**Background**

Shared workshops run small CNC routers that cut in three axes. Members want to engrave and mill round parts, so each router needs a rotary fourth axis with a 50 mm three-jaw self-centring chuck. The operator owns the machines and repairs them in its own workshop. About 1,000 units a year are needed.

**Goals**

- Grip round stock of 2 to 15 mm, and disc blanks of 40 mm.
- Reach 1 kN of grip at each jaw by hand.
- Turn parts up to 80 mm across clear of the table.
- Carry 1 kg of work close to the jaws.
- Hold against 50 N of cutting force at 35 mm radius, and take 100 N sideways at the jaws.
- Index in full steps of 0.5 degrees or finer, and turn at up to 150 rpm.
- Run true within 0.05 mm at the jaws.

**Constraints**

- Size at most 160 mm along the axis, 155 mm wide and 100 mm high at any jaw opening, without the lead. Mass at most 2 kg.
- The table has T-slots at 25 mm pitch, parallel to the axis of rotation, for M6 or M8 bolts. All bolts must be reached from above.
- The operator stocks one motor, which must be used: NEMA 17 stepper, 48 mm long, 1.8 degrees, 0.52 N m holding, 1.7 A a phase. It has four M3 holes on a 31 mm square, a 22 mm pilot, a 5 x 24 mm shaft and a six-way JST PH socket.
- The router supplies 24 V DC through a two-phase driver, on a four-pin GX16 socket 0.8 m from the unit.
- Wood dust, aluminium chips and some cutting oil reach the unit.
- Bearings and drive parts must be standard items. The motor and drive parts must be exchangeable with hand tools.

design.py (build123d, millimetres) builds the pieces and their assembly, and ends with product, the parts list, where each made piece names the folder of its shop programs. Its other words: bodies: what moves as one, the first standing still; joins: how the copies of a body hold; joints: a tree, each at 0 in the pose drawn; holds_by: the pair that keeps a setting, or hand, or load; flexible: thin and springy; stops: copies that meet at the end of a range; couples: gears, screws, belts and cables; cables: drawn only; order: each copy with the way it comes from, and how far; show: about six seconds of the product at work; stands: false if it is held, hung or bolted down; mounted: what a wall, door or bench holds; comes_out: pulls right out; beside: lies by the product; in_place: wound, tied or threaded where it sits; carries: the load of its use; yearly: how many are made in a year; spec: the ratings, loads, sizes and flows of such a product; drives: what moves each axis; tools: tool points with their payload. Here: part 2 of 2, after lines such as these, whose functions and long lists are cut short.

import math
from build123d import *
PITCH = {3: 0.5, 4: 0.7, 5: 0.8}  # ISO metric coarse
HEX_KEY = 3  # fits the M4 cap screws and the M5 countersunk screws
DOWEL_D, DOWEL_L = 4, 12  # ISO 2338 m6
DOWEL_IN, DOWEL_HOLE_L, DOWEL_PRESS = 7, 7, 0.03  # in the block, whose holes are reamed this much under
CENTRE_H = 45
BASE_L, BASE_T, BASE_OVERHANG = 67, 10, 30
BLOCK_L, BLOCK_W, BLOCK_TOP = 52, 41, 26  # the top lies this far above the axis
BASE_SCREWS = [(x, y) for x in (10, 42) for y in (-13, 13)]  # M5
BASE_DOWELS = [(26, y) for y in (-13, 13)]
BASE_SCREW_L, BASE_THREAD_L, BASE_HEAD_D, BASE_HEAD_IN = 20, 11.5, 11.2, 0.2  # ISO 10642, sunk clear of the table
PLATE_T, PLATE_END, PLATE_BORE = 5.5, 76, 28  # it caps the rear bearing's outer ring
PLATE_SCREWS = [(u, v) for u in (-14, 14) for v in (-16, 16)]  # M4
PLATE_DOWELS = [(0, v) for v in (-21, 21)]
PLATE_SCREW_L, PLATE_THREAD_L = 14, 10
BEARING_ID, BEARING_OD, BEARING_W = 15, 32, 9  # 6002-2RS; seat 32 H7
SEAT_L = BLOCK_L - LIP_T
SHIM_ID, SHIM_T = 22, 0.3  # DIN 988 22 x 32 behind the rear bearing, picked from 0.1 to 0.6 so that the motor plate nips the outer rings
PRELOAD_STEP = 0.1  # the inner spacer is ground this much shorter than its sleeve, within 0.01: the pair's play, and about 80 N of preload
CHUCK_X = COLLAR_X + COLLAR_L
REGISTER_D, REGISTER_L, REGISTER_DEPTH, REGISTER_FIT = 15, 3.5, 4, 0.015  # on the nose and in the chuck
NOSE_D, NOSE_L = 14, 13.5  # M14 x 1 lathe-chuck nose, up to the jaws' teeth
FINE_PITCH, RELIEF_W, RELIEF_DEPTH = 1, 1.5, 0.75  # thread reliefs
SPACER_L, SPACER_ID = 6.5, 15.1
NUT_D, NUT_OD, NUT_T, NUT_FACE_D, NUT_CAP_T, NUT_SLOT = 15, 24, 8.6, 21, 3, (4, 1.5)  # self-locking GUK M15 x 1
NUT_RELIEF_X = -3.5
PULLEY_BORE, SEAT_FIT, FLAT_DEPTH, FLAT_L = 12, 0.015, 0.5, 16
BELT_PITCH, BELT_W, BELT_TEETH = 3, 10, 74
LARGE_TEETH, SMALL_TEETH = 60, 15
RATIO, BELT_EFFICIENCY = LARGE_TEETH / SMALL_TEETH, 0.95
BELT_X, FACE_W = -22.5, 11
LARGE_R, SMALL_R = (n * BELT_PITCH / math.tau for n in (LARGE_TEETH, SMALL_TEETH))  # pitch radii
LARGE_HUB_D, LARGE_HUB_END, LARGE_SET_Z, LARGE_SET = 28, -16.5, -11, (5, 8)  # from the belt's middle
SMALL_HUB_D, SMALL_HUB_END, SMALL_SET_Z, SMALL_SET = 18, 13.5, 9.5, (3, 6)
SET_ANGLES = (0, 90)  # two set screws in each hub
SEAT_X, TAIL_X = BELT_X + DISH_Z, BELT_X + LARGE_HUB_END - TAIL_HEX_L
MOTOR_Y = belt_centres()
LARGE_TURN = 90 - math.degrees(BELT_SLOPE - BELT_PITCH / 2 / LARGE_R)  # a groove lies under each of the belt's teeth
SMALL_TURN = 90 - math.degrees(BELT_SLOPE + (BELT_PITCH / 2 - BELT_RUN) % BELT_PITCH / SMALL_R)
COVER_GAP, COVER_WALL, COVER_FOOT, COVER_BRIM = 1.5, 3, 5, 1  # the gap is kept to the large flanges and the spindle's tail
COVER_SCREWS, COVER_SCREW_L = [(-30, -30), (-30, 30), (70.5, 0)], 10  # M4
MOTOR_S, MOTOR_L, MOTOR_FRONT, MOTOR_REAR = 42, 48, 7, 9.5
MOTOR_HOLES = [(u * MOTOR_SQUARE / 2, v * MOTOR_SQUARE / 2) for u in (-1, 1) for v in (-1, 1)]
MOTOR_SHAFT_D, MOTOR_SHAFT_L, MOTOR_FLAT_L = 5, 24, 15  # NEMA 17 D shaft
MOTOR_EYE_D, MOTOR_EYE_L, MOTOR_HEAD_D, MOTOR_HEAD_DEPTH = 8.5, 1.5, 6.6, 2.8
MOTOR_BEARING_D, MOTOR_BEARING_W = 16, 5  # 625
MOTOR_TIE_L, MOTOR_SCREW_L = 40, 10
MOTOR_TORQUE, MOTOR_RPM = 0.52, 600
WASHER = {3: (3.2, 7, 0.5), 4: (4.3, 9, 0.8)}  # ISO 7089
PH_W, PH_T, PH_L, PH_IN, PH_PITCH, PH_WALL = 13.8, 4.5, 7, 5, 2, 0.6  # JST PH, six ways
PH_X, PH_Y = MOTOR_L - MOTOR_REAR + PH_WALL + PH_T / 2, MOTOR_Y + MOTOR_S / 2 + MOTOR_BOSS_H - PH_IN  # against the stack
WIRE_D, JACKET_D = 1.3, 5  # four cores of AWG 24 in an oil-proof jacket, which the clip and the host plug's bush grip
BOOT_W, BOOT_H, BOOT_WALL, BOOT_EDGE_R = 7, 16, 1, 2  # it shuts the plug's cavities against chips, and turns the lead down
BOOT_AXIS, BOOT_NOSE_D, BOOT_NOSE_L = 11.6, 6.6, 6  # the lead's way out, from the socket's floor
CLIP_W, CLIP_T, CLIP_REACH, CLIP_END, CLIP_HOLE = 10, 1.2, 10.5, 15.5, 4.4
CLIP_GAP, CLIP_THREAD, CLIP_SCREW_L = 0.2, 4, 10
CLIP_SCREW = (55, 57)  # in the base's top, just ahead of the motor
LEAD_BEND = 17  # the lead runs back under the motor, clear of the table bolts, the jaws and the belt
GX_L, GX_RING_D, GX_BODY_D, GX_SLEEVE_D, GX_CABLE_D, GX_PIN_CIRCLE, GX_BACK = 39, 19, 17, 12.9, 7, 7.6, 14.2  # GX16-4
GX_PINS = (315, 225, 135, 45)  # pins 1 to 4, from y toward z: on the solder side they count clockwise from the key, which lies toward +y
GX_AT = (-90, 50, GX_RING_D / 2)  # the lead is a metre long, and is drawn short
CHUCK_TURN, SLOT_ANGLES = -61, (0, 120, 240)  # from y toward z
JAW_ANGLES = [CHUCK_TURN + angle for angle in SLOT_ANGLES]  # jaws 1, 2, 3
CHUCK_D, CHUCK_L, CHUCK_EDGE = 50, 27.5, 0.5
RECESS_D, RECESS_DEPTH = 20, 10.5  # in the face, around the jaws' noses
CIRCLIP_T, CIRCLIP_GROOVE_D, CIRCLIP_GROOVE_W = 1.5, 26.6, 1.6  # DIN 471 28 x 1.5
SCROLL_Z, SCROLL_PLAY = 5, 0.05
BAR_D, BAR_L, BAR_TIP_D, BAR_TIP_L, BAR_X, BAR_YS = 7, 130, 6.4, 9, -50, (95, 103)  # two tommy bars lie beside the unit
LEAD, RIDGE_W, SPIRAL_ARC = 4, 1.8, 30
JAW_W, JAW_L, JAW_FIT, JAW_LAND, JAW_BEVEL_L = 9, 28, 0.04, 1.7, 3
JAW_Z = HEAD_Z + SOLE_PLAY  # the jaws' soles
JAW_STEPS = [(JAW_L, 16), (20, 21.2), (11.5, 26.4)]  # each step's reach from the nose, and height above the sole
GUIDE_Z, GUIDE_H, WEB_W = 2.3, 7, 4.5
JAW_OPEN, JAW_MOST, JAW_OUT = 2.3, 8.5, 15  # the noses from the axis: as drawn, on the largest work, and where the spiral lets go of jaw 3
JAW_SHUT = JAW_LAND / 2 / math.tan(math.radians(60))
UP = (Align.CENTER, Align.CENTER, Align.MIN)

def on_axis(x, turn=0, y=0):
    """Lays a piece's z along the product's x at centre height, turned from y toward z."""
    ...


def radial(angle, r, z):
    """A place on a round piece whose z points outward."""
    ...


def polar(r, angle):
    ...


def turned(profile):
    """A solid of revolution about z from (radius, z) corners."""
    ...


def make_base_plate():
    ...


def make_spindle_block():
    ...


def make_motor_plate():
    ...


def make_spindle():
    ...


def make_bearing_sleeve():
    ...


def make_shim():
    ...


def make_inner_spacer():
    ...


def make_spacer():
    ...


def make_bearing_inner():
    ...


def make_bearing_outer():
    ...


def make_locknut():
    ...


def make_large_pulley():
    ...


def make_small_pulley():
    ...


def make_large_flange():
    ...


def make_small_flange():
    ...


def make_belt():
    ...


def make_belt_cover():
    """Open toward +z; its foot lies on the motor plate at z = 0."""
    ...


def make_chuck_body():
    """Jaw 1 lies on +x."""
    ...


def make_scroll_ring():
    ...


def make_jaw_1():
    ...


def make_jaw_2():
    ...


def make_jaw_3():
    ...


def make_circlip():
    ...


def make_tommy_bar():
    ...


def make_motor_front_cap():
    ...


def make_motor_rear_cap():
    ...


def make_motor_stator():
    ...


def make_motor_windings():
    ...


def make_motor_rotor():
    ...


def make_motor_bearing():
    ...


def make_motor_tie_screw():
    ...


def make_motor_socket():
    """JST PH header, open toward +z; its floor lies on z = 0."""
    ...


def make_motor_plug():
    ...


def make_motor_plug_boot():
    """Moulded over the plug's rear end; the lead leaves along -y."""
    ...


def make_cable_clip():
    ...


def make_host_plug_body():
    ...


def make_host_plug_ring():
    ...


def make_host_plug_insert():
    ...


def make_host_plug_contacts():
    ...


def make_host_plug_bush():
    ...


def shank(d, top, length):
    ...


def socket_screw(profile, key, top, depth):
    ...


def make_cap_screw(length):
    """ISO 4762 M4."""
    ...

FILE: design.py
def make_base_screw():
    return socket_screw(shank(5, (5 - BASE_HEAD_D) / 2, BASE_SCREW_L) + [(BASE_HEAD_D / 2, 0), (0, 0)], HEX_KEY, 0, 2.2)


def make_set_screw(d, length):
    return socket_screw(shank(d, 0, length) + [(0, 0)], d / 2, 0, 2.3)


def make_motor_screw():
    with BuildPart() as screw:
        with BuildSketch():
            RegularPolygon(5.5 / 2, 6, major_radius=False)
        extrude(amount=2)
        add(turned(shank(3, 0, MOTOR_SCREW_L) + [(0, 0)]))
    return screw.part


def make_washer(d):
    inside, outside, t = WASHER[d]
    return turned([(inside / 2, 0), (outside / 2, 0), (outside / 2, t), (inside / 2, t)])


def make_dowel():
    with BuildPart() as dowel:
        Cylinder(DOWEL_D / 2, DOWEL_L, align=UP)
        chamfer(dowel.edges().filter_by(GeomType.CIRCLE), 0.4)
    return dowel.part


# ---------------------------------------------------------------- places
BACKWARD = Rot(180, 0, 0)
AT_LARGE, AT_SMALL = on_axis(BELT_X, LARGE_TURN), on_axis(BELT_X, SMALL_TURN, MOTOR_Y)
AT_MOTOR = on_axis(0, 0, MOTOR_Y) * BACKWARD
AT_JAWS = [on_axis(CHUCK_X + JAW_Z, angle) * Pos(JAW_OPEN, 0, 0) for angle in JAW_ANGLES]
AT_SOCKET = Location(Plane(origin=(PH_X, PH_Y, CENTRE_H), x_dir=(-1, 0, 0), z_dir=(0, 1, 0)))
AT_HOST_PLUG = Location(Plane(origin=GX_AT, x_dir=(0, 0, -1), z_dir=(1, 0, 0)))
AT_CLIP = Pos(*CLIP_SCREW, BASE_T)
CLIP_Z, CLIP_TOP = BASE_T + CLIP_T + JACKET_D / 2, 2 * CLIP_T + CLIP_GAP
OUTER_XS, INNER_XS = (SHIM_T, SEAT_L - BEARING_W), (SHIM_T + PRELOAD_STEP, SEAT_L - BEARING_W)  # the rear and the front bearing's rings

if __name__ == "__main__":
    inner, outer, dowel, large_flange = make_bearing_inner(), make_bearing_outer(), make_dowel(), make_large_flange()
    base_screw, plate_screw, motor_screw, motor_washer = make_base_screw(), make_cap_screw(PLATE_SCREW_L), make_motor_screw(), make_washer(3)
    cover_screw = make_cap_screw(COVER_SCREW_L)
    large_set, small_set = make_set_screw(*LARGE_SET), make_set_screw(*SMALL_SET)
    motor_bearing, tie_screw, bar = make_motor_bearing(), make_motor_tie_screw(), make_tommy_bar()
    assembly = Compound(children=[
        Pos(0, 0, 0) * make_base_plate(),  # Base plate-1
        on_axis(0) * make_spindle_block(),  # Spindle block-1
        on_axis(0) * make_motor_plate(),  # Motor plate-1
        *[Pos(x, y, BASE_HEAD_IN) * BACKWARD * base_screw for x, y in BASE_SCREWS],  # Base screw
        *[on_axis(-PLATE_T) * Pos(u, v, 0) * BACKWARD * plate_screw for u, v in PLATE_SCREWS],  # Plate screw
        *[Pos(x, y, BASE_T + DOWEL_IN - DOWEL_L) * dowel for x, y in BASE_DOWELS],  # Dowel
        *[on_axis(DOWEL_IN - DOWEL_L) * Pos(u, v, 0) * dowel for u, v in PLATE_DOWELS],  # Dowel
        *[on_axis(x) * outer for x in OUTER_XS],  # Bearing outer ring
        *[on_axis(x) * inner for x in INNER_XS],  # Bearing inner ring
        on_axis(0) * make_shim(),  # Bearing shim-1
        on_axis(BEARING_W + SHIM_T) * make_bearing_sleeve(),  # Bearing sleeve-1
        on_axis(0, LARGE_TURN) * make_spindle(),  # Spindle-1
        on_axis(INNER_XS[0] + BEARING_W) * make_inner_spacer(),  # Inner spacer-1
        on_axis(INNER_XS[0] - SPACER_L) * make_spacer(),  # Spacer-1
        on_axis(INNER_XS[0] - SPACER_L - NUT_T) * make_locknut(),  # Locknut-1
        AT_LARGE * make_large_pulley(),  # Large pulley-1
        *[AT_LARGE * side * Pos(0, 0, FACE_W / 2) * large_flange for side in (Rot(0, 0, 0), BACKWARD)],  # Large flange
        *[AT_LARGE * radial(a, PULLEY_BORE / 2 - FLAT_DEPTH + LARGE_SET[1], LARGE_SET_Z) * large_set for a in SET_ANGLES],  # Large set screw
        AT_SMALL * make_small_pulley(),  # Small pulley-1
        AT_SMALL * BACKWARD * Pos(0, 0, FACE_W / 2) * make_small_flange(),  # Small flange-1
        *[AT_SMALL * radial(a, MOTOR_SHAFT_D / 2 - flat + SMALL_SET[1], SMALL_SET_Z) * small_set for a, flat in zip(SET_ANGLES, (FLAT_DEPTH, 0))],  # Small set screw
        on_axis(BELT_X) * make_belt(),  # Belt-1
        on_axis(-PLATE_T) * make_belt_cover(),  # Belt cover-1
        *[on_axis(-PLATE_T - COVER_FOOT) * Pos(u, v, 0) * BACKWARD * cover_screw for u, v in COVER_SCREWS],  # Cover screw
        AT_MOTOR * make_motor_front_cap(),  # Motor front cap-1
        AT_MOTOR * make_motor_stator(),  # Motor stator-1
        AT_MOTOR * make_motor_windings(),  # Motor windings-1
        AT_MOTOR * make_motor_rear_cap(),  # Motor rear cap-1
        on_axis(0, SMALL_TURN, MOTOR_Y) * BACKWARD * make_motor_rotor(),  # Motor rotor-1
        *[AT_MOTOR * Pos(0, 0, z) * motor_bearing for z in (-MOTOR_BEARING_W, MOTOR_EYE_L - MOTOR_L)],  # Motor bearing
        *[AT_MOTOR * Pos(u, v, MOTOR_HEAD_DEPTH - MOTOR_L) * BACKWARD * tie_screw for u, v in MOTOR_HOLES],  # Motor tie screw
        AT_SOCKET * make_motor_socket(),  # Motor socket-1
        *[AT_MOTOR * Pos(u, v, PLATE_T) * motor_washer for u, v in MOTOR_HOLES],  # Motor washer
        *[AT_MOTOR * Pos(u, v, PLATE_T + WASHER[3][2]) * motor_screw for u, v in MOTOR_HOLES],  # Motor screw
        on_axis(CHUCK_X, CHUCK_TURN) * make_chuck_body(),  # Chuck body-1
        on_axis(CHUCK_X + SCROLL_Z) * make_scroll_ring(),  # Scroll ring-1
        on_axis(CHUCK_X + SCROLL_Z - CIRCLIP_GROOVE_W) * make_circlip(),  # Circlip-1
        AT_JAWS[0] * make_jaw_1(),  # Jaw 1-1
        AT_JAWS[1] * make_jaw_2(),  # Jaw 2-1
        AT_JAWS[2] * make_jaw_3(),  # Jaw 3-1
        AT_SOCKET * make_motor_plug(),  # Motor plug-1
        AT_SOCKET * make_motor_plug_boot(),  # Motor plug boot-1
        AT_CLIP * Pos(-CLIP_REACH, 0, 0) * make_cable_clip(),  # Cable clip-1
        AT_CLIP * Pos(0, 0, CLIP_TOP) * make_washer(CLIP_THREAD),  # Clip washer-1
        AT_CLIP * Pos(0, 0, CLIP_TOP + WASHER[CLIP_THREAD][2]) * make_cap_screw(CLIP_SCREW_L),  # Clip screw-1
        AT_HOST_PLUG * make_host_plug_body(),  # Host plug body-1
        AT_HOST_PLUG * make_host_plug_ring(),  # Host plug ring-1
        AT_HOST_PLUG * make_host_plug_insert(),  # Host plug insert-1
        AT_HOST_PLUG * make_host_plug_contacts(),  # Host plug contacts-1
        AT_HOST_PLUG * Pos(0, 0, GX_L - 9) * make_host_plug_bush(),  # Host plug bush-1
        *[Location((BAR_X, y, BAR_D / 2), (0, 90, 0)) * bar for y in BAR_YS],  # Tommy bar
    ])


# ---------------------------------------------------------------- product
def copies(name, count):
    return [f"{name}-{k + 1}" for k in range(count)]


def thread(male, d, pitch, start, end):
    return {"male": male, "d": d, "pitch": pitch, "from": list(start), "to": list(end)}


def made(folder, material, finish, **more):
    return {"folder": folder, "material": material, "finish": finish, **more}


def outward(angle):
    return [0, *polar(1, angle)]


def set_threads(d, bore, hub, z):
    return [thread(False, d, PITCH[d], (*polar(bore / 2, a), z), (*polar(hub / 2, a), z)) for a in SET_ANGLES]


def lead_way(dy=0, dz=0):
    """The lead's way from the boot, through the clip and back under the motor, into the host plug; a core lies dy, dz off its middle there."""
    x, y, z = GX_AT
    drop_y, nose_z = PH_Y + BOOT_AXIS, CENTRE_H - BOOT_H / 2 - BOOT_NOSE_L
    clip_x, turn_y = CLIP_SCREW[0] - CLIP_REACH, CLIP_SCREW[1] - CLIP_W / 2
    return [([PH_X - dy, drop_y - dz, CENTRE_H - BOOT_H / 2 - BOOT_WALL], BELOW),
            ([PH_X - dy, drop_y - dz, nose_z], BELOW),
            ([clip_x - dy, turn_y + CLIP_W, CLIP_Z + dz], NEAR_SIDE),
            ([clip_x - dy, turn_y, CLIP_Z + dz], NEAR_SIDE),
            ([clip_x - LEAD_BEND, turn_y - LEAD_BEND + dy, CLIP_Z + dz], REAR),
            ([-PLATE_T, turn_y - LEAD_BEND + dy, CLIP_Z + dz], REAR),
            ([x + GX_L + 6, y + dy, z + dz], REAR),
            ([x + GX_L - 10, y + dy, z + dz], REAR)]


def cable(d, finish, stops):
    return {"d": d, "finish": finish, "through": [["frame", *stop] for stop in stops]}


def wire(colour, way, pin):
    """One core from its way in the motor's plug, inside the jacket, to its pin in the host plug."""
    corner = GX_PINS[pin - 1]
    dy, dz = polar(WIRE_D / math.sqrt(2), corner)
    pin_y, pin_z = polar(GX_PIN_CIRCLE / 2, corner)
    x, y, z = GX_AT
    out, height, bend = PH_Y + PH_L, CENTRE_H + way * PH_PITCH, BOOT_AXIS - PH_L - dz
    return cable(WIRE_D, f"{colour} plastic", [
        ([PH_X, out - 1.5, height], FAR_SIDE), ([PH_X, out, height], FAR_SIDE), ([PH_X - dy, out + bend, height - bend], BELOW),
        *lead_way(dy, dz)[1:], ([x + GX_BACK + 1.6, y + pin_y, z + pin_z], REAR)])


MOTOR = "NEMA 17 hybrid stepper motor 42 x 48, 1.8 deg, 1.7 A, 0.52 N m, D shaft 5, JST PH socket"
MOTOR_LEAD = "stepper lead 1 m, 4 x AWG 24 in a 5 mm PUR jacket, JST PHR-6 plug with moulded angle boot, 100 V, 2 A"
LARGE_PULLEY = f"timing pulley HTD 3M, {LARGE_TEETH} teeth, {BELT_W} mm belt, bore {PULLEY_BORE}, flanged"
SMALL_PULLEY = f"timing pulley HTD 3M, {SMALL_TEETH} teeth, {BELT_W} mm belt, bore {MOTOR_SHAFT_D}, flanged"
HOST_PLUG = "GX16 cable plug, 4 solder contacts, with clamp and rubber bush, 200 V, 5 A"
ALUMINIUM, ANODISED = "aluminium 6061-T6", "matt anodised aluminium"
CHUCK_STEEL, JAW_STEEL, SPACER_STEEL = "alloy steel 42CrMo4", "case-hardening steel 16MnCr5", "free-cutting steel 11SMnPb30"
PEAK_TORQUE = round(MOTOR_TORQUE * RATIO * BELT_EFFICIENCY, 2)
MOTOR_PARTS = ["Motor front cap-1", "Motor stator-1", "Motor windings-1", "Motor rear cap-1", "Motor rotor-1", "Motor socket-1",
               *copies("Motor bearing", 2), *copies("Motor tie screw", 4)]
HOST_PLUG_PARTS = ["Host plug body-1", "Host plug ring-1", "Host plug insert-1", "Host plug contacts-1", "Host plug bush-1"]
FRONT, REAR, FAR_SIDE, NEAR_SIDE, ABOVE, BELOW = [1, 0, 0], [-1, 0, 0], [0, 1, 0], [0, -1, 0], [0, 0, 1], [0, 0, -1]
JAW_RANGE = [JAW_SHUT - JAW_OPEN, JAW_OUT - JAW_OPEN]
SCROLL_RANGE = [-travel * 360 / LEAD for travel in JAW_RANGE[::-1]]  # anticlockwise from the front shuts the jaws

product = {
    "name": "CNC rotary fourth axis with 50 mm three-jaw scroll chuck",
    "yearly": 1000,
    "pieces": {
        "Base plate": made("base_plate", ALUMINIUM, ANODISED),
        "Spindle block": made("spindle_block", ALUMINIUM, ANODISED),
        "Motor plate": made("motor_plate", ALUMINIUM, ANODISED),
        "Belt cover": made("belt_cover", "PA6", "black plastic"),
        "Spindle": made("spindle", "steel C45", "ground steel", threads=[
            thread(True, NOSE_D, FINE_PITCH, (0, 0, CHUCK_X + REGISTER_L + RELIEF_W), (0, 0, CHUCK_X + NOSE_L)),
            thread(True, NUT_D, FINE_PITCH, (0, 0, SEAT_X), (0, 0, NUT_RELIEF_X - RELIEF_W))]),
        "Bearing sleeve": made("bearing_sleeve", ALUMINIUM, "aluminium"),
        "Inner spacer": made("inner_spacer", SPACER_STEEL, "blackened steel"),
        "Spacer": made("spacer", SPACER_STEEL, "blackened steel"),
        "Chuck body": made("chuck_body", CHUCK_STEEL, "ground steel",
                           threads=[thread(False, NOSE_D, FINE_PITCH, (0, 0, REGISTER_DEPTH), (0, 0, CHUCK_L - RECESS_DEPTH))]),
        "Scroll ring": made("scroll_ring", CHUCK_STEEL, "blackened steel"),
        "Jaw 1": made("jaw_1", JAW_STEEL, "ground steel"),
        "Jaw 2": made("jaw_2", JAW_STEEL, "ground steel"),
        "Jaw 3": made("jaw_3", JAW_STEEL, "ground steel"),
        "Tommy bar": made("tommy_bar", CHUCK_STEEL, "blackened steel"),
        "Bearing outer ring": {"bought": "BEARING 6002"},
        "Bearing inner ring": {"bought": "BEARING 6002"},
        "Bearing shim": {"bought": "shim ring 22 x 32 x 0.3, steel, DIN 988", "material": "steel", "finish": "steel", "grams": 1},
        "Locknut": {"bought": "self-locking slotted nut GUK M15 x 1, nylon insert", "material": "steel", "finish": "zinc steel", "grams": 14,
                    "threads": [thread(False, NUT_D, FINE_PITCH, (0, 0, 0), (0, 0, NUT_T))]},
        "Circlip": {"bought": "shaft circlip DIN 471 28 x 1.5, groove 26.6 x 1.6",
                    "material": "spring steel", "finish": "blackened spring steel", "grams": 2.7},
        "Large pulley": {"bought": LARGE_PULLEY, "material": "aluminium 6061", "finish": "aluminium", "grams": 91,
                         "threads": set_threads(LARGE_SET[0], PULLEY_BORE, LARGE_HUB_D, LARGE_SET_Z)},
        "Large flange": {"bought": LARGE_PULLEY, "material": "steel", "finish": "zinc steel", "grams": 10.5},
        "Small pulley": {"bought": SMALL_PULLEY, "material": "aluminium 6061", "finish": "aluminium", "grams": 8,
                         "threads": set_threads(SMALL_SET[0], MOTOR_SHAFT_D, SMALL_HUB_D, SMALL_SET_Z)},
        "Small flange": {"bought": SMALL_PULLEY, "material": "steel", "finish": "zinc steel", "grams": 1.8},
        "Belt": {"bought": "timing belt round-tooth 3 mm (HTD 222-3M), 10 wide, endless, 222 long, 74 teeth",
                 "material": "rubber", "finish": "black rubber", "grams": 5, "flexible": True},
        "Motor front cap": {"bought": MOTOR, "material": "die-cast aluminium", "finish": "aluminium", "grams": 23,
                            "threads": [thread(False, 3, PITCH[3], (u, v, 0), (u, v, -MOTOR_FRONT)) for u, v in MOTOR_HOLES]},
        "Motor stator": {"bought": MOTOR, "material": "laminated steel", "finish": "black paint", "grams": 200},
        "Motor windings": {"bought": MOTOR, "material": "copper", "finish": "copper", "grams": 35},
        "Motor rear cap": {"bought": MOTOR, "material": "die-cast aluminium", "finish": "aluminium", "grams": 31},
        "Motor rotor": {"bought": MOTOR, "material": "stainless steel 303", "finish": "ground steel", "grams": 75},
        "Motor bearing": {"bought": MOTOR, "material": "bearing steel 100Cr6", "finish": "steel", "grams": 5},
        "Motor tie screw": {"bought": MOTOR, "material": "steel", "finish": "zinc steel", "grams": 2.3},
        "Motor socket": {"bought": MOTOR, "material": "PA6", "finish": "white plastic", "grams": 0.4},
        "Motor plug": {"bought": MOTOR_LEAD, "material": "PA6", "finish": "white plastic", "grams": 0.4},
        "Motor plug boot": {"bought": MOTOR_LEAD, "material": "TPU", "finish": "black rubber", "grams": 0.7},
        "Cable clip": {"bought": "nylon P-clip 5 mm, 10 wide, M4, black",
                       "material": "PA6", "finish": "black plastic", "grams": 0.6, "flexible": True},
        "Host plug body": {"bought": HOST_PLUG, "material": "zinc alloy, nickel plated", "finish": "nickel", "grams": 15.2},
        "Host plug ring": {"bought": HOST_PLUG, "material": "zinc alloy, nickel plated", "finish": "nickel", "grams": 5.8},
        "Host plug insert": {"bought": HOST_PLUG, "material": "phenolic", "finish": "black plastic", "grams": 1.5},
        "Host plug contacts": {"bought": HOST_PLUG, "material": "brass, silver plated", "finish": "brass", "grams": 1.1},
        "Host plug bush": {"bought": HOST_PLUG, "material": "rubber", "finish": "black rubber", "grams": 0.3},
        "Base screw": {"bought": f"ISO10642 M5x{BASE_SCREW_L}"},
        "Plate screw": {"bought": f"ISO4762 M4x{PLATE_SCREW_L}"},
        "Clip screw": {"bought": f"ISO4762 M4x{CLIP_SCREW_L}"},
        "Cover screw": {"bought": f"ISO4762 M4x{COVER_SCREW_L}"},
        "Motor screw": {"bought": f"ISO4017 M3x{MOTOR_SCREW_L}"},  # hexagon heads: the owner can slacken them behind the belt
        "Motor washer": {"bought": "ISO7089 M3"},
        "Clip washer": {"bought": "ISO7089 M4"},
        "Large set screw": {"bought": "ISO4026 M{}x{}".format(*LARGE_SET)},
        "Small set screw": {"bought": "ISO4026 M{}x{}".format(*SMALL_SET)},
        "Dowel": {"bought": f"ISO2338 {DOWEL_D}x{DOWEL_L}"},
    },
    "bodies": {
        "frame": ["Base plate-1"],
        "spindle": ["Spindle-1", *copies("Bearing inner ring", 2), "Inner spacer-1", "Spacer-1", "Locknut-1", "Large pulley-1",
                    *copies("Large flange", 2), *copies("Large set screw", 2), "Chuck body-1", "Circlip-1"],
        "rotor": ["Motor rotor-1", "Small pulley-1", "Small flange-1", *copies("Small set screw", 2)],
        "scroll": ["Scroll ring-1"],
        **{f"jaw {n}": [f"Jaw {n}-1"] for n in (1, 2, 3)},
    },
    "joins": [
        *[[dowel_name, "Spindle block-1", "press"] for dowel_name in copies("Dowel", 4)],
        *[[name, "Spindle-1", "press"] for name in copies("Bearing inner ring", 2)],
        ["Circlip-1", "Chuck body-1", "snap"],
        ["Motor plug-1", "Motor socket-1", "press"],
    ],
    "joints": [
        {"name": "A axis", "type": "hinge", "on": "frame", "moves": "spindle", "at": [BLOCK_L / 2, 0, CENTRE_H], "axis": FRONT},
        {"name": "motor", "type": "hinge", "on": "frame", "moves": "rotor", "at": [0, MOTOR_Y, CENTRE_H], "axis": FRONT},
        {"name": "scroll", "type": "hinge", "on": "spindle", "moves": "scroll", "at": [CHUCK_X + SCROLL_Z, 0, CENTRE_H], "axis": FRONT,
         "range": SCROLL_RANGE, "holds_by": ["Scroll ring-1", "Jaw 1-1"]},  # the spiral's lead angle, 2.4 degrees at most, locks itself
        *[{"name": f"jaw {n}", "type": "slide", "on": "spindle", "moves": f"jaw {n}",
           "at": list((AT_JAWS[n - 1] * Pos(JAW_L / 2, 0, GUIDE_Z + GUIDE_H / 2)).position),
           "axis": outward(JAW_ANGLES[n - 1]), "range": JAW_RANGE, "comes_out": True} for n in (1, 2, 3)],
    ],
    "stops": [{"joint": "scroll", "at": SCROLL_RANGE[1], "between": ["Jaw 1-1", "Jaw 2-1"]}],
    "couples": [
        {"follows": "motor", "drive": "A axis", "ratio": RATIO, "between": ["Small pulley-1", "Large pulley-1"], "belt": "Belt-1"},
        *[{"follows": f"jaw {n}", "drive": "scroll", "ratio": -LEAD / 360, "between": [f"Jaw {n}-1", "Scroll ring-1"]} for n in (1, 2, 3)],
    ],
    "drives": [{"joint": "A axis", "by": ["Motor stator-1", "Motor rotor-1"], "rated": PEAK_TORQUE / 2, "peak": PEAK_TORQUE,
                "speed": MOTOR_RPM * 6 / RATIO, "brake": False}],
    "tools": [{"on": "Chuck body-1", "at": [CHUCK_X + JAW_Z + JAW_STEPS[-1][1], 0, CENTRE_H], "payload_kg": 1}],
    # Supply: one rail, 24 V DC from the host router, through its two-phase chopper driver set to 1.7 A a phase.
    # The host's stop button cuts that driver.
    # Host plug pins 1 to 4: red A+, blue A-, green B+, black B-. Cores AWG 24, in one jacket from plug to plug; JST PH 2 A, GX16 5 A.
    # In the motor's plug, winding A lies on ways 1 and 3, and winding B on ways 4 and 6.
    # The axis runs open loop: it has no brake, encoder, sensor or board.
    "cables": [wire("red", 2.5, 1), wire("blue", 0.5, 2), wire("green", -0.5, 3), wire("black", -2.5, 4),
               cable(JACKET_D, "black rubber", lead_way())],
    # Set screws and motor screws go in with medium threadlocker; the scroll, its hub and the jaws' guides are greased.
    "order": [
        {"put": ["Spindle block-1"]},
        {"put": ["Dowel-1", "Dowel-2"], "from": BELOW, "travel": 20},
        {"put": ["Dowel-3", "Dowel-4"], "from": REAR, "travel": 20},
        {"put": ["Bearing outer ring-2", "Bearing inner ring-2"], "from": REAR, "travel": 65},
        {"put": ["Bearing sleeve-1"], "from": REAR, "travel": 55},
        {"put": ["Spindle-1"], "from": FRONT, "travel": 105},  # a tube backs the front inner ring meanwhile
        {"put": ["Inner spacer-1"], "from": REAR, "travel": 95},
        {"put": ["Bearing outer ring-1", "Bearing inner ring-1"], "from": REAR, "travel": 62},
        {"put": ["Bearing shim-1"], "from": REAR, "travel": 52},
        {"put": ["Spacer-1"], "from": REAR, "travel": 52},
        {"put": ["Locknut-1"], "from": REAR, "travel": 47},  # held by its slots while the tail's hexagon is driven to 15 N m: the spacers take the force
        {"put": ["Base plate-1"], "from": BELOW, "travel": 20},
        {"put": copies("Base screw", 4), "from": BELOW, "travel": 25},
        {"put": ["Motor plate-1"], "from": REAR, "travel": 52},  # it passes over the locknut
        {"put": copies("Plate screw", 4), "from": REAR, "travel": 62},
        {"put": MOTOR_PARTS, "from": FRONT, "travel": 100},
        {"put": copies("Motor washer", 4), "from": REAR, "travel": 45},
        # Tension: the belt stage is slid on loose, the motor is drawn out with 40 N (22 N a strand), and the two outer screws,
        # which the belt doesn't cover, are tightened. The stage is drawn off again for the two inner ones.
        {"put": ["Motor screw-3", "Motor screw-4"], "from": REAR, "travel": 55},
        {"put": ["Motor screw-1", "Motor screw-2"], "from": REAR, "travel": 55},
        {"group": "belt stage", "steps": [
            {"put": ["Large pulley-1", *copies("Large flange", 2)]},
            {"put": ["Small pulley-1", "Small flange-1"], "from": REAR, "travel": 35},
            {"put": ["Belt-1"], "in_place": "wound"}]},  # looped over both pulleys in the hand
        {"put": ["@belt stage"], "from": REAR, "travel": 40},
        {"put": ["Large set screw-1"], "from": outward(LARGE_TURN + SET_ANGLES[0]), "travel": 40},
        {"put": ["Large set screw-2"], "from": outward(LARGE_TURN + SET_ANGLES[1]), "travel": 40},
        {"put": ["Small set screw-1"], "from": outward(SMALL_TURN + SET_ANGLES[0]), "travel": 40},
        {"put": ["Small set screw-2"], "from": outward(SMALL_TURN + SET_ANGLES[1]), "travel": 40},
        {"group": "chuck", "steps": [  # each jaw goes into the slot with its dots; the noses are ground last, in this group
            {"put": ["Chuck body-1"]},
            *[{"put": [f"Jaw {n}-1"], "from": outward(JAW_ANGLES[n - 1]), "travel": 35} for n in (1, 2, 3)],
            {"put": ["Scroll ring-1"], "from": REAR, "travel": 25},
            {"put": ["Circlip-1"], "from": REAR, "travel": 10}]},
        {"put": ["@chuck"], "from": FRONT, "travel": 20},  # 20 N m against the tail's hexagon: it comes undone at 17, so the second bar holds the body against the scroll's 24
        {"put": ["Belt cover-1"], "from": REAR, "travel": 50},  # after the chuck, since it hides the tail's hexagon
        {"put": copies("Cover screw", 3), "from": REAR, "travel": 60},
        {"put": ["Motor plug-1", "Motor plug boot-1"], "from": FAR_SIDE, "travel": 25},
        {"put": ["Cable clip-1"], "from": FRONT, "travel": 65},
        {"put": ["Clip washer-1"], "from": ABOVE, "travel": 70},
        {"put": ["Clip screw-1"], "from": ABOVE, "travel": 80},
        {"put": HOST_PLUG_PARTS, "from": REAR, "travel": 50},
        {"put": copies("Tommy bar", 2), "from": REAR, "travel": 80},
    ],
    "show": [
        {"move": {"scroll": (JAW_OPEN - JAW_MOST) * 360 / LEAD}, "seconds": 1.2},
        {"move": {"scroll": 0}, "seconds": 1.2},
        {"move": {"A axis": 90}, "seconds": 0.7},
        {"move": {"A axis": 180}, "seconds": 0.7},
        {"move": {"A axis": 720}, "seconds": 2.4, "steady": True},
    ],
    "carries": [{"on": ["Chuck body-1"], "newtons": 10}],
    "stands": False,
    "mounted": ["Base plate-1"],
    "beside": copies("Tommy bar", 2),
    "spec": {
        "grams": 1900,
        "volts": 24,
        "work": [{"drive": "scroll", "by": "hand", "out": "jaw 1", "travel": JAW_MOST - JAW_SHUT, "newtons": 1000}],
        "mates": [["Motor plate-1", "NEMA 17"]],
        "loads": [{"joint": "A axis", "newton_metres": MOTOR_TORQUE * RATIO}, {"joint": "scroll", "newton_metres": 24},  # a hand's full force on a bar
                  {"on": "Chuck body-1", "newtons": 100, "way": [0, -1, 0]},
                  {"on": "Small pulley-1", "newtons": round(1000 * MOTOR_TORQUE / SMALL_R), "way": NEAR_SIDE,  # the belt's pull on a stalled motor
                   "at": [BELT_X, MOTOR_Y, CENTRE_H]}],
    },
}
